**Kick-off: heavy six-axis robot arm**

Integrators who equip body shops and press lines want a floor-standing six-axis industrial robot arm for spot welding, handling and machine tending. They buy a line at a time and compare price first, then three-shift running cost. Their own fitters do the repairs. The control cabinet exists: 400 V servo drives, 24 V for brakes.

What they ask for:

- 220 kg at the tool flange, and 2,666 mm from the swivel axis to the wrist centre.
- Tool moments of 1,250 N m about the roll and bend axes and 650 N m about the flange axis.
- At least 90°/s on the three main axes, 130°/s on roll and bend, 190°/s on the flange.
- A full turn of the swivel, with a mechanical stop at each end that halts the loaded arm from full speed (ISO 10218-1).
- No drop of the loaded arm when power fails.
- At most 1,150 kg, because of the lifting gear in existing halls.
- IP54.
- Air at 6 bar through an 8 mm hose and seven 24 V signals, brought to the forearm. Fitters must be able to change the cables on site.

It must fit what is already there. Tools follow ISO 9409-1 on a 125 mm pitch circle with an 80 mm pilot. Floor plates have eight M20 threads, at ±200/±265 and ±265/±200 mm from the swivel axis, and two 20 mm locating pins 320 mm apart, 265 mm ahead of it.

We plan 600 arms a year at a works cost of €21,000 without the cabinet.

We are a medium-sized machine builder with machining, gear cutting, sheet metal, welding, painting and assembly. Foundries, forges, moulders, hardeners and extruders supply us, as do makers of drives, bearings, cables and electronics.

The designer's answer:

**What the shoulder has to hold**

I set the shoulder axis 300 mm ahead of the swivel and 600 mm up, with a lower arm of 1,090 mm. The forearm is 1,257 mm long and lies 220 mm above the elbow axis. Stretched out, that is 300 + 1,090 + √(1,257² + 220²) = 2,666 mm.

The load case that rules everything is the payload far out. I size the wrist for 1,422 N m, so with the lower arm near level the tool puts 2,158 N × 2.35 m + 1,422 = 6,500 N m on the shoulder. With the arm's own weight I estimate 11,400 N m.

A 5.9 kW servo gives 37 N m. Through a two-stage cycloidal reducer of 192.75 to 1, at 80 %, that is 5,700 N m. Holding 11,400 would take 59 N m from the motor, so I need a larger drive or a balance. A larger drive means a second, dearer reducer class. A counterweight on a 0.6 m lever needs 5,700 / (9.81 × 0.6) = 970 kg, which alone nearly uses up the mass limit. A nitrogen gas spring weighs about 14 kg. Its anchor lies 470 mm from the shoulder axis and its upper pin 200 mm, all in line with the arm upright, so it pushes the arm back up from either side. At the lowest pose 33 kN acts on a 171 mm lever, which gives 5,600 N m.

The spring stands under an arch in the lower arm, 251 mm to the side of the middle of the shoulder's bearing, and tilts that bearing by 33 × 0.251 = 8.3 kN m. The bearing is good for 11. I therefore stop at this spring, and close the pedestal below into a cored box with 21 mm side walls against the twist.

At the elbow the tool makes 2,158 × 1.276 + 1,422 = 4,200 N m, and the forearm with its wrist, about 125 kg centred 1 m out, brings it to about 5,400. That is within the motor's 5,700 by only 5 %, on estimated weights, and above the 4,900 that the reducer is rated for at 15 rpm, which is 90°/s. The elbow takes the same motor, reducer and input gear as the shoulder, but the reducer's life over the real duty has to be worked out before release. The cost aim decides this: one reducer type at 1,200 a year instead of two at 600.

**The swivel: a full turn, then a stop**

The cables rise through the middle, so the swivel reducer is hollow. A pinion of 26 teeth drives a centre gear of 108, and with the reducer's 35 the ratio is 145. The reducer limits the joint to 3,100 N m rated and 7,800 at peak. I estimate 3,150 kg m² for the stretched arm with its load centred at the tool flange, so the peak gives 2.5 rad/s².

A fixed post and lug would use up their own width, 2 × (7 + 6) = 26° of the turn. Instead the post on the base meets a dog that trails 14° either way along a track under the turning frame, and the stop begins one degree past ±180°. At each end two steel tubes, 20 × 2.5 × 90 mm, fold at about 130 kN. Over 58 mm they take 7.5 kJ, against an estimated 6.9 kJ in that arm. With the load's centre 0.58 m beyond the wrist centre, as 1,250 N m allows, it is about 8 kJ, more than they take. The dog is renewed afterwards.

**Three drives for the wrist**

Wrist motors could sit at the wrist. Three of 9.5 kg there would add about 350 N m at the elbow, and their cables would have to cross turning joints. I put them behind the elbow gearbox and run three concentric shafts through the forearm.

- Roll: 125 to 1. At 80 %, 15 N m gives 1,500 N m; I rate it at 1,422.
- Bend: 134 to 1, also rated at 1,422 N m.
- Flange: 95 to 1. The motor could give 1,140 N m; the reducer is good for 800, and I rate it at 770.

The flange shaft is an 18 mm tube about a metre long. It turns at 71 × 36.7 = 2,600 rpm, and a bare span would whirl at about that speed. A bronze bush half way along the bend shaft halves that span. The bend shaft has a bush in the end of the roll shaft.

Mitre gears turn the corners in the wrist. Spiral bevels would run more quietly, but straight teeth can be milled in our own shop, and the reducers behind them divide their play by 71 and 100. Ground shims set each pair.

**Iron, steel and sheet**

The seven structural pieces are ductile iron sand castings. At full static load the forearm, 162 mm across with a 13 mm wall near its root, sees only about 20 MPa, so stiffness rules. Aluminium in the same section would bend some 2.4 times as far and cost more, and the mass limit doesn't force it. Weldments would need long jig work on every arm, while 600 a year pays for patterns. Casting asks for draft, cores held by plugged holes, and 4 mm of stock on machined faces. The wrist cover is cast in A356.

Spur gears are 16MnCr5, turned, hobbed, case-hardened and ground only on bores and journals. The drive shafts are drawn tube with splined ends welded in, and the welds are bevelled to take the whole wall. The gearbox's motor plate and the wrist's gear cover are milled from 6061 plate. Brackets, lids and the connector plate are laser-cut. The spring's bellows are moulded rubber.

Motors, reducers, spring, bearings and seals are bought. The reducers' own bearings carry the joints, and a ball bearing supports the far side of the wrist's yoke. At each of the reducers' bolted joints a pilot centres and one diamond pin clocks, because the pin's distance from the pilot may scatter between a casting and a bought unit.

**Cables, assembly and service**

One harness starts at the sockets in the back of the base, passes a gland and twists over 925 mm up through the swivel, 195° per metre at the end of travel. It then follows the arm in conduit, clamped on both sides of shoulder and elbow. Air and signals end at a bracket on the elbow gearbox. A hatch in the connector plate reaches the encoder batteries.

Assembly goes upward: base, swivel reducer, turning frame, shoulder, lower arm, elbow, forearm. The wrist is shimmed on a bench and goes on as the last link. The splines are 36, 28 and 20 mm long, so they meet one at a time. The spring is pinned in empty and charged in place, and its valve lets it down before a pin is drawn.

**Against the brief**

- Payload 220 kg: missed at the shoulder, and to be tested once that is geared lower. The worst pose has the lower arm part way up, where the spring's lever is shorter. There, some 42° up, the shoulder holds an estimated 6,700 N m (5,400 from the elbow and 4,500 from the lower arm's lever, less 29 kN × 0.112 m from the spring), 17 % over its rating. Holding takes 35 of the motor's 37 N m, but lifting at 80 % takes 43, which it can give only for a time, and the reducer's life at that load is open. Shoulder and elbow must be geared to 240 to 1, which gives 37 × 240 × 0.8 = 7,100 N m, only 6 % above an estimate that the weighed links must bear out, and just 90°/s; the reducer's maker must confirm the load or offer a larger, dearer size.
- Reach: missed by 16 mm. The links add up to 2,666, but the shoulder stops 10° above level, so the wrist centre gets to 2,650. The turning frame must hold the shoulder axis and the spring's anchor 17 mm further ahead.
- Tool moments: met by the drives, 1,422 and 770 N m. The tilt that the bearings of the wrist and swivel reducers can take is still to be confirmed.
- Speeds: met by the motors' top speed, 105°/s on the slowest main axis (90 with the lower gearing and on the slowed swivel), 145 on roll and bend, 220 on the flange. The margins are thin: the fastest main motor turns at 3,530 of 3,600 rpm (all 3,600 with that gearing), and the flange's at up to 3,555 while roll and bend turn too. Lifting the full load at 90°/s isn't shown: at the shoulder's worst pose it takes 6.7 × 1.57 / 0.8 = 13 kW from a 5.9 kW servo. The maker's torque curve near 3,600 rpm must allow that for the length of a lift, or the motor must grow.
- Full turn: met. Swivel stop: missed by about 0.5 kJ with the load's centre 0.58 m out, and with the load at the flange too if the drive still pushes: 7,800 N m on the tubes' radius of 0.216 m add 7.8 / 0.216 × 0.058 = 2.1 kJ. The swivel must be slowed from 120 to 90°/s, which leaves 8 × (90 / 120)² + 2.1 = 6.6 kJ, to be crash-tested once the spin of rotor and centre gear is added to the sum.
- Power failure: met on the main axes. The shoulder's 70 N m brake holds the arm even with an empty spring (11,400 / 192.75 = 59 N m). The wrist is to be tested, as its brakes' torque isn't fixed yet. I must order 15 N m, as the roll axis can put 1,422 / 125 = 11.4 on its brake.
- Mass: met. I specify 955 kg, though my sum of the links comes nearer 1,020; the specification must say so, as slings are chosen by it.
- IP54 and the harness's twisting life: to be tested.
- Flange, floor plate, air and signals: met, but the seven signals leave no core for a 0 V return, which has to come with the tool's own supply.
- Changing the cables on site: to be tried. The harness is one piece, and its plugs pass the 70 mm hole behind the gland.
- Cost: not costed. Before release, quotes must settle the €21,000, and reducer life, power and grease the three-shift running cost. The shared main drive, iron castings and straight mitre gears serve it.

Four weak spots stay open. The controller must limit the swivel's acceleration by pose, to keep the shoulder bearing under 11 kN m; whether the existing cabinet can is to be confirmed. A full-speed crash destroys the shoulder and elbow bumpers; whether their seats then halt the arm must be calculated. The wrist has no hard stops, and the buyers must be asked if the controller's limits will do. Straight mitre gears will be heard; their noise must be measured and put to the buyers too.

**A swivel too fast for its stop, a shoulder short of torque**

The model that follows has none of the changes I call for above. Swivel speed, wrist brakes, main gearing, the main motors' torque at speed, the main reducers' life, reach and cost hold up its release; the corrected mass only has to reach the papers.

design.py (build123d, millimetres) builds the pieces and their assembly, and ends with product, the parts list, where each made piece names the folder of its shop programs. Its other words: bodies: what moves as one, the first standing still; joins: how the copies of a body hold; joints: a tree, each at 0 in the pose drawn; flexible: thin and springy; stops: copies that meet at the end of a range; loops: pins that close a linkage; couples: gears, screws, belts and cables; followers: pushed along until they touch; order: each copy with the way it comes from, and how far; show: about six seconds of the product at work; stands: false if it is held, hung or bolted down; mounted: what a wall, door or bench holds; pushed: stays until it is moved on; yearly: how many are made in a year; spec: the ratings, loads, sizes and flows of such a product; drives: what moves each axis; tools: tool points with their payload; harnesses: wires and cables with their ends, holds and runs, cut to length. Part 1 of 5:

FILE: design.py
"""Six-axis industrial robot, 220 kg payload and 2666 mm reach, with a gas spring at the shoulder."""
import math
from functools import cache
from typing import NamedTuple

from build123d import *


# ---------------------------------------------------------------- axes and pose
AXES = ("swivel", "shoulder", "elbow", "roll", "bend", "flange")
SHOULDER_X, SHOULDER_Z = 300, 600
ARM_LENGTH = 1090
FOREARM_OFFSET = 220
FOREARM_LENGTH = 1257
FLANGE_DISTANCE = 220
LEAN = 41  # the lower arm, back from upright
ELBOW_ANGLE = -6  # the forearm, up from square to the lower arm
SHOULDER_RANGE, ELBOW_RANGE = (10, 155), (-80, 190)
SWIVEL_RANGE, ROLL_RANGE, BEND_RANGE, FLANGE_RANGE = 180, 360, 128, 360

# ---------------------------------------------------------------- shop sizes and standards
X, Y, Z = Vector(1, 0, 0), Vector(0, 1, 0), Vector(0, 0, 1)
DRAFT = 1.2
STOCK = 4  # on the machined faces of castings
PLAY = 0.04  # off the diameter of pilots, pins and shafts that slip in
TIGHT, PIN_TIGHT = 0.08, 0.025  # on the diameter of what is pressed in: about 60 across, and 10
LEAD = 0.5  # lead-in chamfer of small seats; large ones take twice as much
DRILL_POINT = 0.6  # of 118 degrees: its length beside its radius
SNUG = 0.02  # off the seat of a bearing or dowel
ROOMY = 0.06  # on the diameter of a large milled seat, whose spigot is bought
PORT, SMALL_PORT = 13.157, 9.728  # pipe threads Rp1/4 and Rp1/8, ISO 7-1
PLUGS = {PORT: ("1/4", 10, 7), SMALL_PORT: ("1/8", 8, 5)}  # DIN 906: size, length, key
PITCH = {3: 0.5, 4: 0.7, 5: 0.8, 6: 1, 8: 1.25, 10: 1.5, 12: 1.75, 16: 2, PORT: 1.337, SMALL_PORT: 0.907}
TAP_DRILL = {3: 2.5, 4: 3.3, 5: 4.2, 6: 5, 8: 6.8, 10: 8.5, 12: 10.2, 16: 14, PORT: 11.8, SMALL_PORT: 8.8}
CLEARANCE = {3: 3.4, 4: 4.5, 5: 5.5, 6: 6.6, 8: 9, 10: 11, 12: 13.5, 16: 17.5}
CAP_HEAD = {3: (5.5, 2.5), 4: (7, 3), 5: (8.5, 4), 6: (10, 5), 8: (13, 6), 10: (16, 8), 12: (18, 10), 16: (24, 14)}  # ISO 4762: head, key
BUTTON_HEAD = {5: (9.5, 2.75, 3), 6: (10.5, 3.3, 4), 8: (14, 4.4, 5)}  # ISO 7380: head, height, key
BEARINGS = {"6902": (15, 28, 7), "6805": (25, 37, 7), "6905": (25, 42, 9), "6808": (40, 52, 7), "6909": (45, 68, 12), "6810": (50, 65, 7), "6812": (60, 78, 10), "6814": (70, 90, 10)}  # ISO 15: bore, outside, width
SEATS = {size: (outside - SNUG, width) for size, (_, outside, width) in BEARINGS.items()}
THIN_BEARINGS = {  # kN, and the grams of inner ring, outer ring and balls
    "6905": (7, 12, 20, 9), "6808": (4.9, 12, 15, 6), "6909": (14.1, 44, 58, 30), "6810": (6.1, 21, 24, 7), "6812": (11.4, 43, 49, 14), "6814": (12.1, 54, 62, 18)}
OPEN_BEARINGS = ("6905", "6909")  # they run in the wrist's grease and let it through
RELIEF_R = 16  # under the inner ring of a 6805
CIRCLIPS = {25: (23.9, 1.2, 1.3, 4.4), 45: (42.5, 1.75, 1.85, 6.7)}  # DIN 471: groove, ring, slot, lug
KEYS = {22: (6, 6, 25, 3.5, 2.8), 35: (10, 8, 32, 5, 3.3)}  # DIN 6885 by shaft: width, height, length, depth in shaft and hub
DOWELS = {5: (16, 8), 6: (14, 9), 8: (20, 12), 10: (24, 13), 20: (50, 36)}  # ISO 8734: length, and the depth of the hole that it is pressed into
ROUND_DOWELS, DIAMOND_PINS = (5, 8, 20), (6, 8, 10)
DIAMOND_LAND, DIAMOND_ANGLE = 0.3, 30  # a land's width beside the diameter, and the slope of the flats
DIAMOND_UNDER, DIAMOND_NECK = 0.01, (0.6, 1)  # off the head, which is ground to g6; off the grinding undercut, and its width


class Holes(NamedTuple):
    """Like holes: their mouths, the way in, diameter and depth (of the thread, if tapped), a counterbore's diameter and depth, and the middle of the pilot that they clock."""
    spots: tuple
    along: Vector
    d: float
    depth: float
    tapped: bool = False
    through: bool = False
    seat: tuple = None
    pilot: Vector = None


def spot(axis, u, v, level):
    """A point from its two coordinates across an axis and its level along it."""
    return Vector({"X": (level, u, v), "Y": (u, level, v), "Z": (u, v, level)}[axis])


def spots(axis, level, points):
    return tuple(spot(axis, u, v, level) for u, v in points)


def polar(radius, angle, centre=(0, 0)):
    return centre[0] + radius * math.cos(math.radians(angle)), centre[1] + radius * math.sin(math.radians(angle))


def ring(radius, count, first=0, centre=(0, 0)):
    return [polar(radius, first + 360 * k / count, centre) for k in range(count)]


def groups(radius, angles, centre=(0, 0)):
    """A carrier's bolts: three like groups between its cranks."""
    return [polar(radius, a + 120 * k, centre) for k in range(3) for a in angles]


def grid(us, vs):
    return [(u, v) for u in us for v in vs]


def four_screws(width, height, centre=(0, 0)):
    return grid((centre[0] - width / 2, centre[0] + width / 2), (centre[1] - height / 2, centre[1] + height / 2))


def dowel_holes(joint, axis, level, way, fit=-SNUG, centre=(0, 0)):
    """The reamed holes on one side of a dowelled joint."""
    d, points = DOWELLED[joint]
    return Holes(spots(axis, level, [(centre[0] + u, centre[1] + v) for u, v in points]), spot(axis, 0, 0, way), d + fit, DOWELS[d][1], pilot=spot(axis, *centre, level))


# ---------------------------------------------------------------- servo motors: z from the flange's face, away from the shaft
class Motor(NamedTuple):
    side: float
    flange: float
    body: float
    cap_r: float
    length: float
    pilot_r: float
    pilot: float
    bolt_r: float
    bolt: int
    shaft: int
    shaft_end: float
    shaft_bolt: int
    key_at: float


MAIN_MOTOR = Motor(side=176, flange=20, body=168, cap_r=55, length=220, pilot_r=114.3 / 2, pilot=8, bolt_r=100, bolt=12, shaft=35, shaft_end=58, shaft_bolt=8, key_at=33)  # servo flange 200 / 114.3 h7
WRIST_MOTOR = Motor(side=120, flange=14, body=124, cap_r=44, length=158, pilot_r=55, pilot=6, bolt_r=72.5, bolt=8, shaft=22, shaft_end=64, shaft_bolt=6, key_at=49)  # servo flange 145 / 110 h7
MOTOR_BALL = 6
SIGNAL_ANGLE = 135
MAIN_POWER, MAIN_SIGNAL = (4, 130, 149), (*polar(70, SIGNAL_ANGLE), 196)  # the sockets' mouths
MOTOR_TURNS = {"shoulder": 90, "elbow": 0}
WRIST_POWER, WRIST_SIGNAL = (18, 75, 78), (-16, 73, 92)

# ---------------------------------------------------------------- cycloidal reducers
# Swivel: hollow, in the product's frame.
SWIVEL_FOOT, SWIVEL_TOP = 116, 241
SWIVEL_FLANGE_R, SWIVEL_FLANGE, SWIVEL_BODY_R, SWIVEL_CARRIER_R = 220, 16, 185, 175
SWIVEL_INPUT_R, SWIVEL_INPUT_TOP = 80, 262
SWIVEL_CASE_BOLTS, SWIVEL_CARRIER_BOLTS, CENTRE_GEAR_BOLTS = ring(203, 16, 11.25), groups(158, (60, 80, 100, 120)), ring(67, 6)
# Shoulder and elbow: z from the carrier's face toward the motor.
MAIN_CARRIER_R, MAIN_FLANGE_R, MAIN_SPIGOT_R, MAIN_BODY_R = 122, 162.5, 135, 126
MAIN_SUNK, MAIN_FLANGE_FROM, MAIN_SEAT, MAIN_SPIGOT_TO, MAIN_LENGTH = 5, 13, 65, 85, 125
MAIN_FLOOR, MAIN_MOTOR_FACE, MAIN_MOTOR_THREAD = 130, 160, 18
MAIN_CASE_BOLT_R, MAIN_CARRIER_BOLT_R, MAIN_CARRIER_ANGLES = 149, 105, (30, 50, 70, 90)
MAIN_MODULE, SUN_TEETH, CRANK_TEETH, SUN_SHIFT, MAIN_PINS = 1.5, 16, 59, 0.3, 52
CRANK_R, CRANK_ROOM_R = MAIN_MODULE * (SUN_TEETH + CRANK_TEETH) / 2, 47
INPUT_SEAL, SLEEVE_SEAL, ROLL_SEAL, TRUNNION_SEAL = (50, 72, 8), (100, 120, 12), (50, 68, 8), (70, 90, 7)  # DIN 3760
# Roll, bend and flange: measured from the wrist centre.
ROLL_BACK, ROLL_SEAT, ROLL_FACE = -346, -307, -267
ROLL_FLANGE_R, ROLL_BODY_R, ROLL_CARRIER_R = 104, 84, 77
ROLL_CASE_BOLTS, ROLL_CARRIER_BOLTS = ring(94, 12, 15), ring(66, 12)
BEND_BACK, BEND_FLANGE_R, BEND_BODY_R, BEND_CARRIER_R, BEND_SPIGOT_R = -114, 108, 84, 72, 86
BEND_CASE_BOLTS, BEND_COVER_BOLTS = ring(96, 12, 7.5), [polar(99, a) for a in (60, 135, 225, 300)]
BEND_CARRIER_BOLTS = [polar(52.5, a) for a in range(-135, 136, 30)]
TIP_FLANGE_R, TIP_FLANGE_TO, TIP_BODY_R, TIP_BODY_TO, TIP_SPIGOT_R, TIP_CARRIER_R, TIP_FACE = 94, 168, 78, 186, 62, 57, 194
TIP_PILOT_R = 31
TIP_CASE_BOLTS = [polar(86, side + a) for side, a in grid((0, 180), (-55, -22.5, 22.5, 55))]  # in two groups, clear of the thin ends of the yoke's wedge
TIP_CARRIER_BOLTS = ring(47, 12, 15)
GREASE_WAYS = {"roll": (ring(47, 4), 8), "bend": ([(-50, 0)], 8), "tip": (ring(26, 4, 45), 6)}  # through carrier and disc: places, diameter
SWIVEL_RATIO, ROLL_RATIO, BEND_RATIO, TIP_RATIO = 35, 34, 100, 71  # the wrist's gears run fast and lightly loaded, and their play is divided by these
# A pilot centres each bolted joint of the load path, and a diamond pin clocks it. The pin is relieved toward the pilot, so their distance may scatter.
DOWELLED = {  # diameter and place; the bend carrier's also takes a part of its peak torque
    "swivel case": (10, [(203, 0)]), "swivel carrier": (10, [polar(158, 30)]), "main case": (10, [(MAIN_CASE_BOLT_R, 0)]), "main carrier": (10, [(-92, 0)]), "forearm": (10, [(0, 66)]),
    "roll case": (6, [(93, 0)]), "roll carrier": (8, [polar(65, 15)]), "bend case": (8, [polar(96, 22.5)]), "bend carrier": (10, [polar(51, 165)]),
    "tip case": (8, [(-74, 0)]), "tip carrier": (6, [(45, 0)])}

# ---------------------------------------------------------------- base
FOOT_THICK, FOOT_RELIEF, FOOT_FROM, FOOT_TO, DATUM = 30, 3, 134, 290, 297
BASE_TOP = 206
BELL = [(0, FOOT_RELIEF), (247, FOOT_RELIEF), (244, 75, 180), (227, 135, 150), (222, BASE_TOP), (0, BASE_TOP)]
BELL_ROOM = [(0, -STOCK), (229, -STOCK), (226, 75, 160), (209, 138, 20), (189, 158, 8), (189, 176), (181, 184), (181, BASE_TOP + STOCK), (0, BASE_TOP + STOCK)]
SIDE_BLOCK = (210, 540, 128)
SIDE_ROOM = (178, 508, 112)
BOX_BACK, BOX_FRONT, BOX_HALF, BOX_TOP, BASE_WALL = -490, -372, 215, 216, 14
DUCT_HALF, DUCT_TOP, DUCT_BLEND = 90, 146, 60
WINDOW, WINDOW_R = (-172, 172, 36, 184), 10
BOND_PAD, BOND_PAD_FACE = (118, 67), BOX_FRONT - 28  # inside the box, facing its window
# A wall across the duct shuts the box off from the bell, which drains to the floor. The harness's plugs pass its hole, and a plate with a gland closes it
PARTITION, PARTITION_HOLE, GLAND_AT = (-255, -235), 70, (0, 64)
GLAND_PLATE, GLAND_PLATE_THICK, GLAND_SCREWS = (124, 86), 3, four_screws(100, 40)
GLAND_D, GLAND_SHANK, GLAND_FLATS, GLAND_HEIGHT, GLAND_NUT, BUNDLE_D = 50, 10, 55, 39, (60, 5), 32  # M50 x 1.5, EN 62444
GASKET, GASKET_SQUEEZED, PLATE_CORNER = 3, 2, 6  # closed-cell foam, under this plate and under the battery lid
EARTH_PAD = (-488, -452, 12, 74)
FLOOR_HOLES = Holes(spots("Z", FOOT_THICK, four_screws(400, 530) + four_screws(530, 400)), -Z, 23, FOOT_THICK, through=True, seat=(38, 2))
LOCATING_HOLES = Holes(spots("Z", FOOT_THICK, grid([265], (-160, 160))), -Z, 20, FOOT_THICK, through=True)
BASE_TAPS = Holes(spots("Z", BASE_TOP, SWIVEL_CASE_BOLTS), -Z, 12, 23, True)
BASE_DOWEL = dowel_holes("swivel case", "Z", BASE_TOP, -1)
PLATE_SCREWS = grid((-188, -63, 63, 188), (24, 196))
PLATE_TAPS = Holes(spots("X", BOX_BACK, PLATE_SCREWS), X, 6, BASE_WALL, True, True)
EARTH_TAP = Holes(spots("Y", -BOX_HALF - EARTH_PAD[2], [(-470, 40)]), Y, 8, 12, True)
CLAMP_PITCH, CLAMP_SIZE = 52, (30, 71, 58)  # DIN 3015-1, size 5
BOND_TAP = Holes(spots("X", BOND_PAD_FACE, [BOND_PAD]), X, 6, 12, True)
BRACKET_HOLES = 34
GLAND_TAPS = Holes(spots("X", PARTITION[0], [(GLAND_AT[0] + u, GLAND_AT[1] + v) for u, v in GLAND_SCREWS]), X, 6, 13, True)
BASE_EYES = Holes(spots("Z", FOOT_THICK, four_screws(524, 524)), -Z, 16, FOOT_THICK, True, True)  # for eyebolts, and for the turning stand on which the swivel is bolted up
DRAIN_ANGLE, DRAIN_Z, DRAIN_LENGTH = 135, 151, 56  # the swivel's grease goes in at the deck, passes the reducer and comes out here
DRAIN_WAY = Vector(polar(-1, DRAIN_ANGLE))
DRAIN_PORT = Holes(spots("Z", DRAIN_Z, [polar(SWIVEL_BODY_R - 2, DRAIN_ANGLE)]), DRAIN_WAY, PORT, 12, True, True)
DRAIN_HOLE = Holes(spots("Z", DRAIN_Z, [polar(228, DRAIN_ANGLE)]), DRAIN_WAY, 23, 40, through=True)
STOP_BLOCK = (-305, -221, -65, 65, 150, 214)
STOP_POST_BACK, STOP_POST_TOP, STOP_POST_ANGLE = -241, 238.5, 7  # its flanks point at the swivel axis
STOP_BOLTS, STOP_BOLTS_SUNK, STOP_PINS = grid((-287, -255), (-46, 46)), 30, grid([-248], (-18, 18))
STOP_BLOCK_DOWELS, STOP_PAD_DOWELS = Holes(spots("Z", STOP_BLOCK[4], STOP_PINS), Z, 20 - SNUG, DOWELS[20][1]), Holes(spots("Z", STOP_BLOCK[4], STOP_PINS), -Z, 20 + SNUG, 17)
STOP_BLOCK_HOLES = Holes(spots("Z", STOP_BLOCK[5], STOP_BOLTS), -Z, CLEARANCE[16], STOP_BLOCK[5] - STOP_BLOCK[4], through=True, seat=(25, STOP_BOLTS_SUNK))
STOP_BLOCK_TAPS = Holes(spots("Z", STOP_BLOCK[4], STOP_BOLTS), -Z, 16, 24, True)
STOP_PAD = (STOP_BLOCK[0] - 4, -212, STOP_BLOCK[2] - 4, STOP_BLOCK[3] + 4)

# ---------------------------------------------------------------- gas spring: anchor, shoulder axis and pin lie in line with the arm upright
SPRING_ANGLE, ANCHOR_R, PIN_R, SPRING_Y = 23, 470, 200, -217
SHOULDER = (SHOULDER_X, SHOULDER_Z)
ANCHOR, ARM_PIN = polar(-ANCHOR_R, SPRING_ANGLE, SHOULDER), polar(PIN_R, SPRING_ANGLE)
SPRING_TOP = polar(PIN_R, SPRING_ANGLE + LEAN, SHOULDER)
SPRING_LENGTH = math.dist(ANCHOR, SPRING_TOP)
SPRING_STROKE = [round(math.dist(ANCHOR, polar(PIN_R, SPRING_ANGLE + lean, SHOULDER)) - SPRING_LENGTH + spare) for lean, spare in ((SHOULDER_RANGE[0] - 90, -1), (0, 1))]
PIN_D, FORK_GAP, EYE_WIDTH, EYE_R = 40, 78, 70, 42
PIN_UNDER, TOP_PIN_SHOULDER = 0.01, 50  # the pins are the needles' raceways, ground to h5
THRUST_WASHER, EYE_FLOAT = (40.2, 60, 2), 0.4  # bronze, on both sides of each eye
THRUST_GAP, EAR_BOSS_R = EYE_WIDTH + 2 * THRUST_WASHER[2] + EYE_FLOAT, 30  # between the forks' machined faces
COLLAR_SEAT_D, COLLAR_SEAT = 49.5, SPRING_Y + FORK_GAP / 2 + 1.5  # drilled into the arm's inner cheek; a turned collar in it gives the thrust face
ANCHOR_HEAD, TOP_PIN_HEAD = (58, 45), (96, 21)
PISTON_AT, SPRING_SPARE = 325, 3
EYE_BEARING, EYE_SEAL = (40, 50, 30), (40, 50, 4)  # from each side an NK 40/30, pressed against a rib in the middle, and a G seal
EYE_RIB, NEEDLE_PLAY = EYE_WIDTH - 2 * (EYE_BEARING[2] + EYE_SEAL[2]), 0.03
EYE_SEAL_FREE = (39.1, 50.3, 4)  # lip and rim before they are fitted
EYE_NIPPLE = Holes(spots("X", -EYE_R, [(0, 0)]), X, 6, 21, True, True, (12, 1))
NIPPLE_THREAD, NIPPLE_FLATS, NIPPLE_BODY = 5.5, 7, 3
TUBE_R, TUBE_FROM, TUBE_TO, ROD_R, ROD_WALL = 45, 86, 412, 25, 5
GAS_FROM = TUBE_FROM + 24
GAS_PORT = Holes((Vector(-TUBE_R, 0, TUBE_FROM + 12),), X, PORT, 20, True)  # for the valve by which the spring is charged, gauged and let down
BAND_WIDTH, BAND_THICK = 7, 0.6
BELLOWS_FROM, BELLOWS_FOLDS, BELLOWS_PITCH, BELLOWS_R, BELLOWS_WAIST, BELLOWS_NECK, BELLOWS_WALL = 74, 6, 31, 62, 50, 32, 2
CUFF_LENGTH, CUFF_STRETCH, BELLOWS_END_R = 14, 0.3, 55
CUFF_R, FOLDS_FROM = TUBE_R + BELLOWS_WALL - CUFF_STRETCH, BELLOWS_FROM + CUFF_LENGTH
FOLDS_TO = FOLDS_FROM + BELLOWS_FOLDS * BELLOWS_PITCH
VENT_AT, VENT_HOLE = (43.5, 0), 14  # at the bellows' lowest point, so that it drains as well

# ---------------------------------------------------------------- turning frame
DISC_R, DISC_FROM, DISC_TO, DECK_R, DECK_TOP = 261, 236, 286, 188, 330
HOLLOW_TOP = 262
DISC_HOLLOW = [(192, DISC_FROM - 1), (247, DISC_FROM - 1), (246, HOLLOW_TOP, 5), (194, HOLLOW_TOP, 8)]
# The swivel's stop: the block's post meets the nose of a dog, and trails it along a track under the disc, so that the axis has its whole turn.
DOG_TRACK, DOG_ROOF, TRACK_CORNER, DOG_PLAY = (190, 249), 266, 6.5, 0.3
DOG_NOSE, DOG_NOSE_ANGLE, DOG_NOSE_FROM = (222.5, 246), 6, STOP_BLOCK[5] + 2
DOG_TRAVEL = STOP_POST_ANGLE + DOG_NOSE_ANGLE + SWIVEL_RANGE + 1 - 180
CRUSH_TUBE, CRUSH_RADII, CRUSH_ANGLE = (20, 2.5, 90), (203.5, 229), 22  # diameter, wall and length; where the tubes' middles lie
ABUTMENT_FROM, ABUTMENT_THICK = STOP_POST_TOP + 2.5, 34
RAIL, RAIL_ANGLE, RAIL_THICK, RAIL_SCREWS = (179, 218), 27, 3, [polar(185, a) for a in (-24, -8, 8, 24)]
DOG_FLOOR = DISC_FROM + RAIL_THICK
RAIL_TAPS = Holes(spots("Z", DOG_FLOOR, RAIL_SCREWS), Z, 5, 11, True)
DOG_TAPS = Holes(spots("Z", HOLLOW_TOP, ring(229, 24)[5:-4]), Z, 12, 13, True)  # for the user's dogs, which narrow the swivel's range in steps of 15 degrees
GEAR_ROOM_R, GEAR_ROOM_TOP = 142, 304
SLEEVE_SEAL_TOP = GEAR_ROOM_TOP + SLEEVE_SEAL[2] + 1
ACCESS_AT, ACCESS_D = SWIVEL_CASE_BOLTS[4], 24  # each bolt of the swivel reducer comes under this hole in turn
SHOULDER_FACE = -35  # the reducer's carrier
HOUSING_R = 168
HOUSING_FROM, HOUSING_TO = SHOULDER_FACE + MAIN_SEAT, SHOULDER_FACE + MAIN_MOTOR_FACE
PEDESTAL = [(58, 290), (232, 280), (395, 386, 10), (454, 472, 10), (436, 520), (*SHOULDER,), (136, 600), (100, 505, 20), (100, 420, 120), (58, 335)]
PEDESTAL_ROOM, PEDESTAL_WALL = [(124, 338, 14), (172, 306, 14), (232, 306, 20), (376, 402, 14), (404, 470, 8), (300, 540), (124, 500, 14)], 21  # a closed box, as the spring twists it
PEDESTAL_FACE, PEDESTAL_CORE_HOLES = HOUSING_TO - 4, [(172, 424), (262, 380)]
CHIN_FOOT, CHIN_HEAD, CHIN_TOP = [(120, -205), (158, -205), (226, -121), (226, 117), (120, 117)], [(215, -120), (372, -120), (395, -97), (395, 117), (215, 117)], 386
CHIN_KNEE, CHIN_KNEE_Z = [(139, -188), (202, -188), (290, -116), (290, 117), (139, 117)], 300
CHIN_POCKET_FOOT, CHIN_POCKET_HEAD = [(205, -90), (235, -90), (235, 0), (205, 0)], [(235, -95), (300, -95), (300, 4), (235, 4)]
CHIN_BLOCK = (268, 300, -152, -110, 325, 376)
CHIN_RAMP, CHIN_RAMP_Y = [(340, 380), (388, 380), (452, 471, 8), (440, 492, 5), (400, 452, 60), (340, 424, 8)], -5
PLATFORM_RIB = [(DISC_FROM + 6, [(-100, -232), (100, -232), (100, -190), (-100, -190)]), (262, [(-172, -284), (170, -284), (170, -180), (-172, -180)]), (268, [(-172, -284), (170, -284), (170, -180), (-172, -180)])]
SIDE_WALL, SIDE_WALL_Y = [(-156, 300), (118, 300), (118, 498, 10), (62, 540, 20), (-156, 398, 20)], (-100, -82)
CROSS_WALL_TOP = 498
PLATFORM, PLATFORM_Z = [(-182, -290, 8), (93, -290, 6), (93, -170), (-182, -130)], (260, 289)
PLATFORM_PAD = (98, 176, -290, -170, 266, 285)
EAR, EAR_THICK = [(-176, 280), (40, 280), (40, 290), (-78, 306, 110), (-92, 468, 8), (-176, 468, 8)], 34
EAR_FOOT = (-194, -160, PLATFORM_PAD[2], -268, 264, 296)  # flush with the side that the casting lies on for milling
SWIVEL_MODULE, SWIVEL_PINION_TEETH, CENTRE_TEETH, SWIVEL_MOTOR_ANGLE = 2.5, 26, 108, 150
SWIVEL_MOTOR_AT = polar(SWIVEL_MODULE * (SWIVEL_PINION_TEETH + CENTRE_TEETH) / 2, SWIVEL_MOTOR_ANGLE)
SWIVEL_MOTOR_FACE, PINION_FLOOR, MOTOR_PAD = 365, 265, 180
HOUSING_LUG = [(290, 750), (400, 715), (404, 752, 6), (358, 794, 6), (322, 794, 6)]
POST_AT, POST_SIZE, POST_TOP = (35, 92), (56, 56), 450
SHOULDER_TAPS = Holes(spots("Y", HOUSING_FROM, ring(MAIN_CASE_BOLT_R, 16, 11.25, SHOULDER)), Y, 12, 24, True)
SHOULDER_MOTOR_TAPS = Holes(spots("Y", HOUSING_TO, ring(MAIN_MOTOR.bolt_r, 4, 45, SHOULDER)), -Y, 12, MAIN_MOTOR_THREAD, True)
GREASE_R = 110
SHOULDER_PORTS = Holes(spots("Y", HOUSING_TO, ring(GREASE_R, 2, 0, SHOULDER)), -Y, PORT, MAIN_MOTOR_FACE - MAIN_FLOOR, True, True)
SWIVEL_TAPS = Holes(spots("Z", SWIVEL_TOP, SWIVEL_CARRIER_BOLTS), Z, 16, 28, True)
SWIVEL_DOWEL, SHOULDER_DOWEL = dowel_holes("swivel carrier", "Z", SWIVEL_TOP, 1), dowel_holes("main case", "Y", HOUSING_FROM, 1, centre=SHOULDER)
SWIVEL_MOTOR_TAPS = Holes(spots("Z", SWIVEL_MOTOR_FACE, ring(MAIN_MOTOR.bolt_r, 4, SWIVEL_MOTOR_ANGLE + 45, SWIVEL_MOTOR_AT)), -Z, 12, 24, True)
SWIVEL_PORTS = Holes(spots("Z", DECK_TOP, [(-32, -123), (80, 10)]), -Z, PORT, DECK_TOP - GEAR_ROOM_TOP, True, True)
EAR_FACE = SPRING_Y - FORK_GAP / 2 - EAR_THICK
KEEPER, KEEPER_THICK, KEEPER_NECK, KEEPER_SLIDE = (-36, 36, -94, 48), 10, 30, 8
KEEPER_SCREWS = grid((-17, 17), [-70])
KEEPER_HOLES = Holes(spots("Y", EAR_FACE, [(ANCHOR[0] + u, ANCHOR[1] + v) for u, v in KEEPER_SCREWS]), Y, 8, 14, True)
POST_TAPS = Holes(spots("Z", POST_TOP, grid((POST_AT[0] - BRACKET_HOLES / 2, POST_AT[0] + BRACKET_HOLES / 2), [POST_AT[1]])), -Z, 8, 16, True)
FRAME_EYES = [Holes(spots("Z", DECK_TOP, [polar(162, a) for a in (197, 270)]), -Z, 16, 28, True), Holes((Vector(339, 92, HOUSING_LUG[-1][1]),), -Z, 16, 28, True)]  # for eyebolts
# Polyurethane blocks on steel plates, which bear the drive's peak torque at under 30 MPa and are renewed after a crash
BUMPERS, BUMPER_PLATE, BUMPER_PITCH = {"shoulder": (80, 70, 25), "elbow": (70, 32, 36)}, 6, 44
SHOULDER_STOP_Y, SHOULDER_STOPS = -78, [((362, 384), 79.4), ((41, 597), 47)]  # the middle of each seat, and the way that it faces
SEAT_BRACKETS = [(318, 340), (345, 336, 20), (398, 360, 10)], [(-2, 606, 8), (-8, 545, 20), (52, 554, 8)]
BACK_STRUT, BACK_STRUT_Y = [(-130, 400), (20, 380), (66, 500, 30), (52, 570), (12, 606, 8)], (-99, -66)

# ---------------------------------------------------------------- lower arm: from the shoulder axis, z toward the elbow
HUB_R, HEAD_R, HUB_FACE = 172, 160, -140
ELBOW_FACE = -157  # the reducer's carrier
ARM_INNER_LOW, ARM_INNER_HIGH, ARM_OUTER_LOW, ARM_OUTER_HIGH = SHOULDER_FACE + MAIN_SUNK, ELBOW_FACE + MAIN_SUNK, -295, -320
ARM_PARTING, ARM_WALL = -170, 11
ARM_OUTLINE = [(0, 0, HUB_R + 2), (-70, 175, 301), (1673, 680, -1500), (0, ARM_LENGTH, HEAD_R + 3), (-447, 770, -385), (-562, 380, -500)]
ARM_SIDE = [(ARM_INNER_LOW, -220), (ARM_INNER_LOW, 335, 400), (-112, 645, 1200), (ARM_INNER_HIGH, 880, 400), (ARM_INNER_HIGH, 1300), (ARM_OUTER_HIGH, 1300), (ARM_OUTER_HIGH, 910, 800), (ARM_OUTER_LOW, 310, 800), (ARM_OUTER_LOW, -220)]
ARCH = [(-260, -260), (300, -260), (300, 30), (215, 96), (134, 96), (144, 170, 50), (80, 238, 90), (-32, 254, 30), (-70, 310), (-260, 310)]
LUG_R, LUG_BLEND = 68, 40
LUG_GUSSET, LUG_GUSSET_X = [(HUB_FACE + 4, -28), (HUB_FACE - 11, -26, 4), (-175, 16, 4), (-175, 50), (HUB_FACE + 4, 50)], (136, 166)
LEG_ROOM = [(157, 164, 8), (214, 148, 8), (214, 205, 60), (194, 292, 8), (60, 292, 8), (60, 262, 8), (104, 236, 40)]
LUG_SLOT = [(60, 175), (60, -20), (290, -20), (290, 86), (226, 100, 30), (196, 134, 30)]
RECESS, RECESS_FLOOR = [(6, 300), (162, 300), (118, 600, 900), (108, 990), (-44, 990), (-4, 810, 300)], [(ARM_OUTER_LOW, 290), (-304, 990)]
RECESS_MARGIN = 182
RECESS_PADS, RECESS_PAD = [(82, 866), (12, 858), (112, 476), (36, 474)], (20, 52, 9)
RECESS_OVAL = [(72, 540, 33), (64, 618, 33)]
CORE_HOLES, CORE_PLUG_D = [(88, 380), (58, 785)], 60  # DIN 443
INNER_BOSSES, INNER_BOSS_R, INNER_PLUG_DEPTH = (-31, -128), 42, 10  # the core is held from this side too, so that it can't float
ARM_SCALE, ARM_SCALE_PAD = (169, -182), (44, 42)  # the face and the middle of the pad for the elbow's zeroing scale, and its size
STOP_LUG, STOP_R, STOP_LUG_ANGLE, STOP_Y = (74, 44), 202, -70, -128  # carries the elbow's two bumpers
LUG_FROM, LUG_TO = STOP_Y - BUMPERS["elbow"][1] / 2, STOP_Y + BUMPERS["elbow"][1] / 2
ARM_EYE = Holes(spots("Y", ARM_PARTING - 3, [polar(HEAD_R + 3, 126, (0, ARM_LENGTH))]), spot("Y", *polar(-1, 126), 0), 16, 28, True)  # for an eyebolt
POCKET_R, SHOULDER_POCKET_R, HUB_WEB, HUB_COVER, HUB_BOSS_R = 144, 158, 32, 85, 76
RIM_BOSSES, RIM_BOSS_R = {"shoulder": (-126, -54), "elbow": (54, 126)}, 15
HUB_COVER_R, HUB_COVER_HOLE, HUB_COVER_THICK, HUB_COVER_SCREWS = 138, 55, 2, ring(66, 4, 45)  # 5 clear of the raw pocket
HUB_ROOM_R, HUB_ROOM, HUB_PORTS = 52, 62, ring(36, 2, -90)
HUBS = {"shoulder": (0, SHOULDER_FACE, HUB_FACE), "elbow": (ARM_LENGTH, ELBOW_FACE, ARM_OUTER_HIGH)}  # z, carrier's face, outer face
HUB_HOLES = [Holes(spots("Y", face - HUB_WEB, groups(MAIN_CARRIER_BOLT_R, MAIN_CARRIER_ANGLES, (0, z))), Y, CLEARANCE[16], HUB_WEB, through=True, seat=(28, 2)) for z, face, _ in HUBS.values()]
HUB_DOWELS = [dowel_holes("main carrier", "Y", face, -1, centre=(0, z)) for z, face, _ in HUBS.values()]
HUB_COVER_TAPS = [Holes(spots("Y", face - HUB_COVER, [(u, z + v) for u, v in HUB_COVER_SCREWS]), Y, 5, 12, True) for z, face, _ in HUBS.values()]
HUB_PORT_TAPS = [Holes(spots("Y", face - HUB_COVER, [(u, z + v) for u, v in HUB_PORTS]), Y, PORT, HUB_COVER - HUB_ROOM, True, True) for z, face, _ in HUBS.values()]
LUG_FACE, PIN_FLOOR, PIN_END, PIN_HEAD_GAP = ARM_OUTER_LOW - 2, -156, -150, 0.5  # the pin is drawn into the cone at its bore's floor, so the fork is not squeezed
PIN_SCREW_HOLE = Holes(spots("Y", ARM_INNER_LOW, [ARM_PIN]), -Y, CLEARANCE[12], ARM_INNER_LOW - PIN_END, through=True, seat=(20, 20))
ARM_CLAMP_AT, ARM_PAD_AT, ARM_PAD_FACE = (20, 240), (30, 520), -62
ARM_CLAMP_TAPS = Holes(spots("Y", ARM_INNER_LOW, grid([ARM_CLAMP_AT[0]], (ARM_CLAMP_AT[1] - CLAMP_PITCH / 2, ARM_CLAMP_AT[1] + CLAMP_PITCH / 2))), -Y, 6, 14, True)
ARM_PAD_TAPS = Holes(spots("Y", ARM_PAD_FACE, grid([ARM_PAD_AT[0]], (ARM_PAD_AT[1] - BRACKET_HOLES / 2, ARM_PAD_AT[1] + BRACKET_HOLES / 2))), -Y, 8, 14, True)

# ---------------------------------------------------------------- elbow frame: from the elbow axis, x along the forearm
ELBOW_SEAT, ELBOW_MOTOR_FACE = ELBOW_FACE + MAIN_SEAT, ELBOW_FACE + MAIN_MOTOR_FACE
ELBOW_HOUSING = [(0, ELBOW_SEAT), (MAIN_FLANGE_R, ELBOW_SEAT), (MAIN_FLANGE_R, -55, 6), (146, -46, 8), (145, ELBOW_MOTOR_FACE, 14), (0, ELBOW_MOTOR_FACE)]
ELBOW_BOX, ELBOW_WALL = (110, 260, -105, 105, -72, 100), 10
ELBOW_ROOF = 20  # the box's roof carries the gearbox
LID_THICK, LID_MARGIN, LID_SCREWS = 2, 3, four_screws(186, 148, (0, 14))
WRIST_MODULE, ROLL_PINION_TEETH, ROLL_WHEEL_TEETH, WRIST_PINION_TEETH, WRIST_WHEEL_TEETH = 2, 21, 77, 47, 63
FOREARM_AT = (0, FOREARM_OFFSET)
WRIST_MOTOR_ANGLES = (117, 35, -35)  # roll, bend, flange
WRIST_MOTORS_AT = [polar(WRIST_MODULE * teeth / 2, angle, FOREARM_AT) for teeth, angle in zip([ROLL_PINION_TEETH + ROLL_WHEEL_TEETH] + [WRIST_PINION_TEETH + WRIST_WHEEL_TEETH] * 2, WRIST_MOTOR_ANGLES)]
MOTOR_PLATE_FROM, GEARBOX_FROM, GEARBOX_RIM, GEARBOX_TO, NOSE_TO = 80, 110, 134, 186, 270
MOTOR_PLATE = [(-106, 176, 10), (-58, 150, 10), (-44, 131, 10), (4, 131, 10), (22, 92, 10), (159, 92, 12), (159, 348, 12), (34, 348, 10), (18, 368, 10), (-106, 368, 12)]
GEARBOX_SIDE = 154
GEARBOX = [(-110, 94, 6), (GEARBOX_SIDE, 94, 56), (GEARBOX_SIDE, 346, 60), (10, 346, 60), (-62, 362, 40), (-110, 316, 24)]
NOSE = [(0, 150), (108, 150), (110, 236, 10), (122, 244, 3), (122, NOSE_TO), (0, NOSE_TO)]
NOSE_ROOM = [(50, 150), (78, 150), (78, 172), (94, 186, 6), (94, 244, 6), (50, 244, 4)]
WHEEL_ROOM_R, PINION_ROOMS, GEARBOX_FLOOR = 82, (30, 53, 53), 175
SIDE_WEB, SIDE_WEB_Y = [(40, 140), (136, 100), (176, 122), (176, 300, 8), (112, 318, 6), (58, 256, 8), (34, 238, 6)], (-119, -107)
SIDE_PAD, SIDE_PAD_Y = [(74, 130), (192, 116, 6), (192, 198, 6), (74, 198, 6)], -132
STOP_FACES, STOP_FACE_Y = ([(146, 88), (226, 102, 4), (226, 122, 8), (190, 146), (120, 146)], [(34, 156), (19, 244, 5), (52, 249, 8), (80, 196), (80, 136)]), -140  # what the elbow's bumpers meet
BOX_SCALE, BOX_SCALE_Y = ((184, 0), 28, 56), -108
BUTTRESS = [(-76, 118), (66, 118), (66, 218, 8), (12, 218, 6), (8, 198, 30), (-66, 146, 30)]  # ties the side web to the reducer's housing; hollowed for the roll wheel's way in
BUTTRESS_Y, BUTTRESS_FILLET = (SIDE_WEB_Y[1] - 2, -24), 6  # the fillet lies where it reaches over the reducer's flange
BUTTRESS_RUNOUT = [(-90, -120), (16, -120), (-24, ELBOW_SEAT, 20), (-90, ELBOW_SEAT)]  # cut from its toe, which would end in a feather edge
TOP_PAD = (190, 240, -42, 42, 336)
ELBOW_PAD_AT = (-136, 52)
ELBOW_TAPS = Holes(spots("Y", ELBOW_SEAT, ring(MAIN_CASE_BOLT_R, 16, 11.25)), Y, 12, 24, True)
ELBOW_MOTOR_TAPS = Holes(spots("Y", ELBOW_MOTOR_FACE, ring(MAIN_MOTOR.bolt_r, 4, 45)), -Y, 12, MAIN_MOTOR_THREAD, True)
ELBOW_PORTS = Holes(spots("Y", ELBOW_MOTOR_FACE, ring(GREASE_R, 2, 100)), -Y, PORT, MAIN_MOTOR_FACE - MAIN_FLOOR, True, True)
MOTOR_PLATE_SCREWS = [(-95, 228), (-80, 360), (-9, 360), (20, 330), (150, 316), (150, 220), (150, 124), (24, 128)]
MOTOR_PLATE_DOWELS = [(-95, 302), (130, 220)]
MOTOR_PLATE_TAPS = Holes(spots("X", GEARBOX_FROM, MOTOR_PLATE_SCREWS), X, 6, 14, True)
GEARBOX_DOWELS = Holes(spots("X", GEARBOX_FROM, MOTOR_PLATE_DOWELS), X, 8 - SNUG, 12)
FOREARM_BOLT_R, FOREARM_PILOT_R = 66, 50
NOSE_SEAT = NOSE_TO - 7  # the floor of the forearm's pilot, where the roll wheel's second bearing ends
ELBOW_DOWEL, NOSE_DOWEL = dowel_holes("main case", "Y", ELBOW_SEAT, 1), dowel_holes("forearm", "X", NOSE_TO, -1, SNUG, FOREARM_AT)
FOREARM_HOLES = Holes(spots("X", 244, ring(FOREARM_BOLT_R, 12, 15, FOREARM_AT)), X, CLEARANCE[12], NOSE_TO - 244, through=True, seat=(20, 1))
LID_TAPS = Holes(spots("X", ELBOW_BOX[1], LID_SCREWS), -X, 5, 12, True)
TOP_PAD_TAPS = Holes(spots("Z", TOP_PAD[4], four_screws(26, 60, (215, 0))), -Z, 10, 16, True)
GEARBOX_PORTS = Holes(spots("Y", GEARBOX_SIDE, [(156, z) for _, z in WRIST_MOTORS_AT[1:]]), -Y, PORT, 16, True, True)
SERVICE_AT, SERVICE_PITCH, OUTLET_ON_LEG = 168, 30, 24
SERVICE_TAPS = Holes(spots("Y", GEARBOX_SIDE, grid([SERVICE_AT], (FOREARM_OFFSET - SERVICE_PITCH / 2, FOREARM_OFFSET + SERVICE_PITCH / 2))), -Y, 5, 12, True)
ELBOW_PAD_TAPS = Holes(spots("Y", ELBOW_MOTOR_FACE, grid([ELBOW_PAD_AT[0]], (ELBOW_PAD_AT[1] - BRACKET_HOLES / 2, ELBOW_PAD_AT[1] + BRACKET_HOLES / 2))), -Y, 8, 13, True)

# ---------------------------------------------------------------- forearm tube: (radius, x from the elbow)
TUBE_END, COLLAR_FROM = FOREARM_LENGTH + ROLL_SEAT, 874
SEAL_WALL, SEAL_WALL_R = (882, 896), 30  # keeps the grease in the roll reducer
FOREARM = [(0, NOSE_TO), (114, NOSE_TO), (114, 288, 4), (98, 290, 4), (96, 316, 8), (81, 338, 40), (71, COLLAR_FROM, 8), (104, COLLAR_FROM, 2), (108, 900, 20), (108, TUBE_END), (0, TUBE_END)]
FOREARM_ROOM = [(0, NOSE_TO - 6 - STOCK), (40, NOSE_TO - 6 - STOCK), (40, 306, 8), (68, 330, 20), (59, SEAL_WALL[0], 8), (SEAL_WALL_R, SEAL_WALL[0]), (SEAL_WALL_R, SEAL_WALL[1]), (80, SEAL_WALL[1], 4), (80, TUBE_END + STOCK), (0, TUBE_END + STOCK)]
FOREARM_PADS, FOREARM_PAD = (430, 634), (44, 76, 100)
SCALE_PAD = (COLLAR_FROM + 2, 902, -112, 36)
FOREARM_TAPS = Holes(spots("X", NOSE_TO, ring(FOREARM_BOLT_R, 12, 15)), X, 12, 23, True)
FOREARM_DOWEL, COLLAR_DOWEL = dowel_holes("forearm", "X", NOSE_TO, 1), dowel_holes("roll case", "X", TUBE_END, -1)
COLLAR_HOLES = Holes(spots("X", COLLAR_FROM, ROLL_CASE_BOLTS), X, CLEARANCE[8], TUBE_END - COLLAR_FROM, through=True)
FOREARM_PAD_TAPS = Holes(spots("Z", FOREARM_PAD[2], grid(FOREARM_PADS, (-24, 24))), -Z, 10, 15, True)
COLLAR_PORT = Holes(spots("Y", 108, [(904, 0)]), -Y, PORT, 32, True, True, (20, 2))

# ---------------------------------------------------------------- wrist body and yoke: from the wrist centre
WRIST_BODY = [(0, ROLL_FACE), (102, ROLL_FACE), (102, -238, 3), (87, -236, 3), (85, -201, 4), (70, -199, 4), (66, -160, 60), (54, -118, 60), (54, 0), (0, 0)]
NECK_SIDE = [(-280, -120), (-197, -120), (-197, -72), (-172, -49, 12), (10, -49), (10, 49), (-172, 49, 12), (-197, 72), (-197, 120), (-280, 120)]
WRIST_HEAD_R, WRIST_HALF, CHEEK_GAP = 66, 58, 3
HEAD_ROOM_R, HEAD_PILOT_R, NECK_ROOM_R = 43, 41, 41
CARTRIDGE_SEAT, CARTRIDGE_FLANGE_R, CARTRIDGE_PILOT_R, CARTRIDGE_PILOT_TO, CARTRIDGE_R = -250, 56, 45, -222, 38
CARTRIDGE_BOLTS = ring(50.5, 4, 45)
ROLL_TAPS = Holes(spots("X", ROLL_FACE, ROLL_CARRIER_BOLTS), X, 10, 19, True)
CARTRIDGE_TAPS = Holes(spots("X", CARTRIDGE_SEAT, CARTRIDGE_BOLTS), X, 5, 12, True)
BEND_TAPS = Holes(spots("Y", -WRIST_HALF, BEND_CARRIER_BOLTS), Y, 10, 18, True)
ROLL_DOWEL, BEND_DOWEL = dowel_holes("roll carrier", "X", ROLL_FACE, 1), dowel_holes("bend carrier", "Y", -WRIST_HALF, 1)
# Grease passes the wrist in four ways, each from an inlet to an outlet: from the collar through the roll reducer to the neck; from the head through the bend reducer
# to the cover; from the yoke through the flange reducer to the tool flange; and past the spur gears between the two ports of their cover
NECK_PORT_X = -215
WRIST_PORT = Holes(spots("Y", 86, [(NECK_PORT_X, 0)]), -Y, PORT, 47, True, True, (20, 2))
HEAD_PORT = Holes((Vector(0, 0, WRIST_HEAD_R),), -Z, PORT, WRIST_HEAD_R - HEAD_ROOM_R + 1, True, True)
HEAD_WAY = Holes(spots("Y", -WRIST_HALF, GREASE_WAYS["bend"][0]), Y, GREASE_WAYS["bend"][1], WRIST_HALF - NECK_ROOM_R + 1, through=True)
NEAR_CHEEK, FAR_CHEEK, YOKE_FACE = -90, 88, 146
BODY_SCALE_PAD, YOKE_PAD_Y = (ROLL_FACE + 2, -240, -108, 18), NEAR_CHEEK - 7
YOKE_FRONT = [(NEAR_CHEEK, -58, 10), (-64, -92, 10), (62, -92, 10), (FAR_CHEEK, -64, 4), (FAR_CHEEK, 64, 4), (62, 92, 10), (-64, 92, 10), (NEAR_CHEEK, 58, 10)]
YOKE_WEDGE = [(YOKE_FACE, -92), (YOKE_FACE, 92), (138, 92, 3), (69, 0, 14), (138, -92, 3)]
STEM_TEETH, IDLER_TEETH = 20, 36
IDLER_X = WRIST_MODULE * (STEM_TEETH + IDLER_TEETH) / 2
TIP_APEX, IDLER_PIN_D = 2 * IDLER_X, BEARINGS["6805"][0]
SPUR_FLOOR, SPUR_FROM, SPUR_TO, CHAMBER_R = 69, 71, 85, 29
SPUR_ROOMS = [(0, 48.5), (IDLER_X, 41), (TIP_APEX, 24)]  # the first holds the trunnion's flange
TRUNNION_PILOTS, TRUNNION_BORE = (74, 76), 56  # the O-ring lies in the smaller land, and so passes the edge of the idler's room
TRUNNION_SEAT, TRUNNION_FLANGE, TRUNNION_BOLTS = 78, (96, 4), [polar(43.5, a) for a in range(60, 301, 40)]
TRUNNION_TOP, TRUNNION_NOTCH_R = TRUNNION_SEAT + TRUNNION_FLANGE[1], 40
TRUNNION_TAPS = Holes(spots("Y", TRUNNION_SEAT, TRUNNION_BOLTS), -Y, 5, 9.5, True)
TRUNNION_FROM, TRUNNION_RELIEF, MITRE_BOSS = 40, 84, 53  # its bearing slides on it: only the reducer locates the yoke along the axis
GEAR_COVER, GEAR_COVER_THICK = [(0, 0, 64), (132, -50, 12), (132, 50, 12)], 10
GEAR_COVER_SCREWS, GEAR_COVER_DOWELS = [polar(58.5, 135), polar(58.5, 225), *grid((30, 110), (-55, 55))], [(-58.5, 0), (84, 51)]

CHEEK_TAPS = Holes(spots("Y", NEAR_CHEEK, BEND_CASE_BOLTS), Y, 8, 17, True)
CHEEK_HOLES = Holes(spots("Y", -WRIST_HALF - CHEEK_GAP, BEND_COVER_BOLTS), -Y, CLEARANCE[5], -WRIST_HALF - CHEEK_GAP - NEAR_CHEEK, through=True)
TIP_TAPS = Holes(spots("X", YOKE_FACE, TIP_CASE_BOLTS), -X, 8, 13, True)
CHEEK_DOWEL, TIP_DOWEL = dowel_holes("bend case", "Y", NEAR_CHEEK, 1), dowel_holes("tip case", "X", YOKE_FACE, -1)
GEAR_COVER_TAPS = Holes(spots("Y", FAR_CHEEK, GEAR_COVER_SCREWS), -Y, 5, 12, True)
IDLER_HOLE = Holes(spots("Y", SPUR_FLOOR, [(IDLER_X, 0)]), -Y, 10, SPUR_FLOOR - WRIST_HALF - CHEEK_GAP, through=True)
YOKE_PORT = Holes((Vector(103.5, 0, 46),), Vector(0.8, 0, -0.6), PORT, 28, True, True)  # square to the wedge
YOKE_DOWELS = Holes(spots("Y", FAR_CHEEK, GEAR_COVER_DOWELS), -Y, 5 - SNUG, 8)

# ---------------------------------------------------------------- wrist cover and tool flange
COVER_RIM, COVER_CROWN, COVER_ROOM_R, COVER_WALL = 15, 24, 82, 6
COVER_REBATE, COVER_PILOT = (BEND_SPIGOT_R + 1.6, 2.5), (BEND_SPIGOT_R + ROOMY, 4.5)  # radius and depth
FLANGE_R, FLANGE_PILOT, FLANGE_PILOT_DEPTH, FLANGE_BOLT_R = 74, 80, 8, 62.5  # pilot and pitch circle of ISO 9409-1-125
FLANGE_THICK = FLANGE_DISTANCE - TIP_FACE
TOOL_TAPS = Holes(spots("Z", FLANGE_THICK, [polar(FLANGE_BOLT_R, a) for a in range(0, 360, 30) if a % 180]), -Z, 10, 16, True)
TOOL_DOWELS = Holes(spots("Z", FLANGE_THICK, ring(FLANGE_BOLT_R, 2)), -Z, 10, 12)
FLANGE_TAPS = Holes(spots("Z", 0, TIP_CARRIER_BOLTS), Z, 8, 12, True)
FLANGE_DOWEL = dowel_holes("tip carrier", "Z", 0, 1)
COVER_TAPS = Holes(spots("Z", 0, BEND_COVER_BOLTS), Z, 5, 8.5, True)
COVER_PORT = Holes((Vector(0, BEND_FLANGE_R, COVER_RIM / 2),), -Y, SMALL_PORT, 10, True)
COVER_WAY = Holes(COVER_PORT.spots, -Y, 5, BEND_FLANGE_R - COVER_ROOM_R + 1, through=True)
FLANGE_RECESS = 7  # for the carrier's pilot, and the grease that leaves it
FLANGE_PORT = Holes((Vector(0, 0, FLANGE_THICK - FLANGE_PILOT_DEPTH),), -Z, PORT, FLANGE_THICK - FLANGE_PILOT_DEPTH - FLANGE_RECESS, True, True)

# ---------------------------------------------------------------- zeroing
# Each axis has a reamed hole in the link before it and one in the link after. With the arm upright and the forearm level,
# a pin passes both holes of shoulder and bend, and a gauge with two pins enters those of the other axes.
SHOULDER_ZERO_AT, BEND_ZERO_AT = polar(181, 66), polar(58.5, 200)
SWIVEL_ZERO = Holes((Vector(0, 224, 186),), -Y, 10, 14), Holes((Vector(0, DISC_R, 275),), -Y, 10, 10)
SHOULDER_ZERO = (Holes(spots("Y", PEDESTAL_FACE, [(SHOULDER_X + SHOULDER_ZERO_AT[0], SHOULDER_Z + SHOULDER_ZERO_AT[1])]), -Y, 10, HOUSING_TO - HOUSING_FROM - 9, through=True),
                 Holes(spots("Y", ARM_INNER_LOW, [SHOULDER_ZERO_AT]), -Y, 10, 14))
ELBOW_ZERO = Holes((Vector(ARM_SCALE[0], ARM_SCALE[1], ARM_LENGTH),), -X, 6, 8), Holes(spots("Y", BOX_SCALE_Y, [BOX_SCALE[0]]), Y, 6, 8)
ROLL_ZERO = Holes((Vector(889, SCALE_PAD[2], 0),), Y, 6, 8), Holes((Vector(-252, BODY_SCALE_PAD[2], 0),), Y, 6, 8)
BEND_ZERO = Holes(spots("Y", WRIST_HALF, [BEND_ZERO_AT]), -Y, 6, 10), Holes(spots("Y", FAR_CHEEK, [BEND_ZERO_AT]), -Y, 6, FAR_CHEEK - WRIST_HALF - CHEEK_GAP, through=True)
FLANGE_ZERO = Holes((Vector(130, YOKE_PAD_Y, 0),), Y, 6, 8), Holes((Vector(-FLANGE_R, 0, 6.5),), X, 6, 8)


# ---------------------------------------------------------------- gears and shafts
class Mitre(NamedTuple):
    """A straight mitre gear with a splined hub; levels are measured from the apex."""
    teeth: int
    face: float
    front: float
    back: float
    shoulder: float
    spacer: float
    end: float
    bearing: str
    rows: int
    spline: int
    splined: float

    def seat_end(self):
        return self.shoulder + self.rows * BEARINGS[self.bearing][2] + self.spacer

    def spline_from(self):
        return self.end - SPLINE_RELIEF - self.splined


BACKLASH, WRIST_BACKLASH, SPLINE_PLAY = 0.1, 0.04, 0.05
# Involute splines of module 1. As the wrist goes on they meet one by one, the roll's first and in sight; each is found by inching its motor.
SPLINE_LENGTHS, SPLINE_RELIEF, SPLINE_NOSE = {"roll": 36, "bend": 28, "flange": 20}, 10, 1.5
MITRE_MODULE, MITRE_ADDENDUM, MITRE_ROOT = 3, 2.4, 0.8  # the root's depth is a share of half its width
SHIM, SHIM_STOCK = 1.8, 2  # behind a mitre gear of each pair; ground down to what sets the measured backlash
SMALL_MITRE = Mitre(teeth=16, face=8, front=21.5, back=30, shoulder=35, spacer=0, end=57, bearing="6905", rows=2, spline=16, splined=SPLINE_LENGTHS["flange"])
LARGE_MITRE = Mitre(teeth=25, face=12, front=31.5, back=44, shoulder=52, spacer=0, end=90, bearing="6909", rows=1, spline=28, splined=20)
# The gears at the ends of the drive shafts overhang their bearings, which therefore stand far apart.
FLANGE_MITRE = SMALL_MITRE._replace(bearing="6805", rows=3, spacer=27, end=87)
BEND_MITRE = LARGE_MITRE._replace(shoulder=48, rows=2, spacer=50, end=128, splined=SPLINE_LENGTHS["bend"])
LARGE_SPLINE_FROM = LARGE_MITRE.spline_from()
MITRE_HOLE, LARGE_MITRE_HOLE = 38, 62  # the shoulders behind a 6905 and a 6909
STUB_COLLARS, STUB_SPIGOT, WELD_ROOT = {"roll": 50, "bend": 12, "flange": 12}, 15, 0.5
SEAL_TRACK, SEAL_RAMP = 30, (2.5, 7)  # on the roll stub
# A bush in the next larger shaft centres a tube for its spline and keeps it from whirling. It is pressed against a shoulder after welding, and can be drawn again:
# the bend shaft's sits in the nose of a roll stub, the flange shaft's in a sleeve half way along the bend shaft.
GUIDES = {"bend": (30, 35, 25), "flange": (18, 22, 18)}  # ISO 2795, in H7 seats
GUIDE_TIGHT, GUIDE_PLAY, GUIDE_PASSAGE = 0.04, 0.08, 0.2  # on the bush; off the ground tube; off the stubs and the sleeve, which pass through a bush
GUIDE_SLEEVE = 50  # between its seams
SHAFT_FLOAT, WHEEL_FLOAT, STEM_FLOAT = 0.8, 0.3, 0.15  # end play of a welded shaft, of the three nested wheels, and of a stem spur gear
SHAFTS = {"roll": (43, 40, 32), "bend": (28, 25, 22.5), "flange": (16, 13, 0)}  # spline's teeth, tube's bore, stub's bore
WHEEL_WIDTH = 14
FLANGE_WHEEL_AT, BEND_WHEEL_AT, ROLL_WHEEL_AT = 115, 131, 149  # x from the elbow
SHAFT_FROM = {"roll": 266, "bend": 204, "flange": 162}
BEND_TAIL_AT = 183  # the bend wheel's second bearing
SHAFT_TO = {shaft: FOREARM_LENGTH + hub - SHAFT_FLOAT for shaft, hub in zip(SHAFTS, (ROLL_BACK, -BEND_MITRE.end, -FLANGE_MITRE.end))}
PINION_HUB_R, PINION_FROM, PINION_TO, ROLL_PINION_TO = 18, 34, 66, 84  # from the motor's face
SUN_FROM, SUN_TO, SLEEVE_FROM, SLEEVE_TO = 4, 22, 90, 150  # the main input gear, from the carrier's face
CENTRE_FROM, CENTRE_TO = 272, 294
CABLE_SLEEVE_BORE, CABLE_SLEEVE_TOP, CABLE_SLEEVE_FLANGE, CABLE_SLEEVE_BOLTS = 88, 336, (70, 8), ring(61, 4, 45)


def meshed(spin, teeth, toward, other):
    """The spin of a gear of `other` teeth that stands at the angle `toward` from a gear with that spin."""
    return toward + 180 + 180 / other + (toward - spin) * teeth / other


CROSS_SPIN, BEND_SPIN = 180 / SMALL_MITRE.teeth, 180 + 180 / LARGE_MITRE.teeth
IDLER_SPIN = meshed(CROSS_SPIN, STEM_TEETH, 0, IDLER_TEETH)
SECOND_SPIN = meshed(IDLER_SPIN, IDLER_TEETH, 0, STEM_TEETH)
TIP_SPIN = CROSS_SPIN - SECOND_SPIN
CRANK_SPINS = {"shoulder": MAIN_PINS * LEAN, "elbow": -MAIN_PINS * ELBOW_ANGLE}


# ---------------------------------------------------------------- the reducers' cycloidal stages
class Cycloid(NamedTuple):
    """A lobed disc that an eccentric rolls round a ring of pins; the carrier's posts pass through it, and so do the grease's ways."""
    pins: int
    radius: float
    pin_r: float
    throw: float
    phase: float
    start: float
    end: float
    cam_r: float
    posts: list
    post_r: float
    ways: tuple = ()


SWIVEL_CYCLOID = Cycloid(SWIVEL_RATIO, 190, 5.5, 2.5, 0, BASE_TOP + 2, BASE_TOP + 14, 95, SWIVEL_CARRIER_BOLTS, 14)
MAIN_CYCLOID = Cycloid(MAIN_PINS, 119, 4, 1.5, 90, 45, 83, 22, ring(76, 3, 60), 26)
ROLL_CYCLOID = Cycloid(ROLL_RATIO + 1, 84, 3.5, 1.5, 0, ROLL_SEAT + 3, ROLL_SEAT + 17, 36, ROLL_CARRIER_BOLTS, 8, GREASE_WAYS["roll"])
BEND_CYCLOID = Cycloid(BEND_RATIO, 78, 1.5, 0.5, BEND_SPIN, 93, 101, 30, BEND_CARRIER_BOLTS, 10, GREASE_WAYS["bend"])
TIP_CYCLOID = Cycloid(TIP_RATIO + 1, 64, 1.75, 0.6, TIP_SPIN, 174, 186, 20, TIP_CARRIER_BOLTS, 6, GREASE_WAYS["tip"])


# ---------------------------------------------------------------- connector plate and battery board
CONNECTOR_PLATE, PLATE_THICK = (-202, 202, 12, 208), 6
SOCKETS = {"power": ((-142, 110), 130), "signal": ((-30, 100), 103)}  # heavy-duty housings of sizes 24 B and 16 B: place, and the screws' pitch along it
SOCKET_ACROSS, SOCKET_CUTOUT = 32, (36, -17)  # the screws' pitch across it; the opening's width, and its length beside that pitch
EARTH_BAR_AT, EARTH_BAR, EARTH_BAR_SCREWS, EARTH_WAYS, EARTH_PITCH = (-88, 110), (12, 110, 14), 96, 8, 9
BOARD_AT, BOARD_SIZE, BOARD_THICK, BOARD_SCREWS, STANDOFF = (88, 110), (150, 130), 1.6, (138, 118), 20
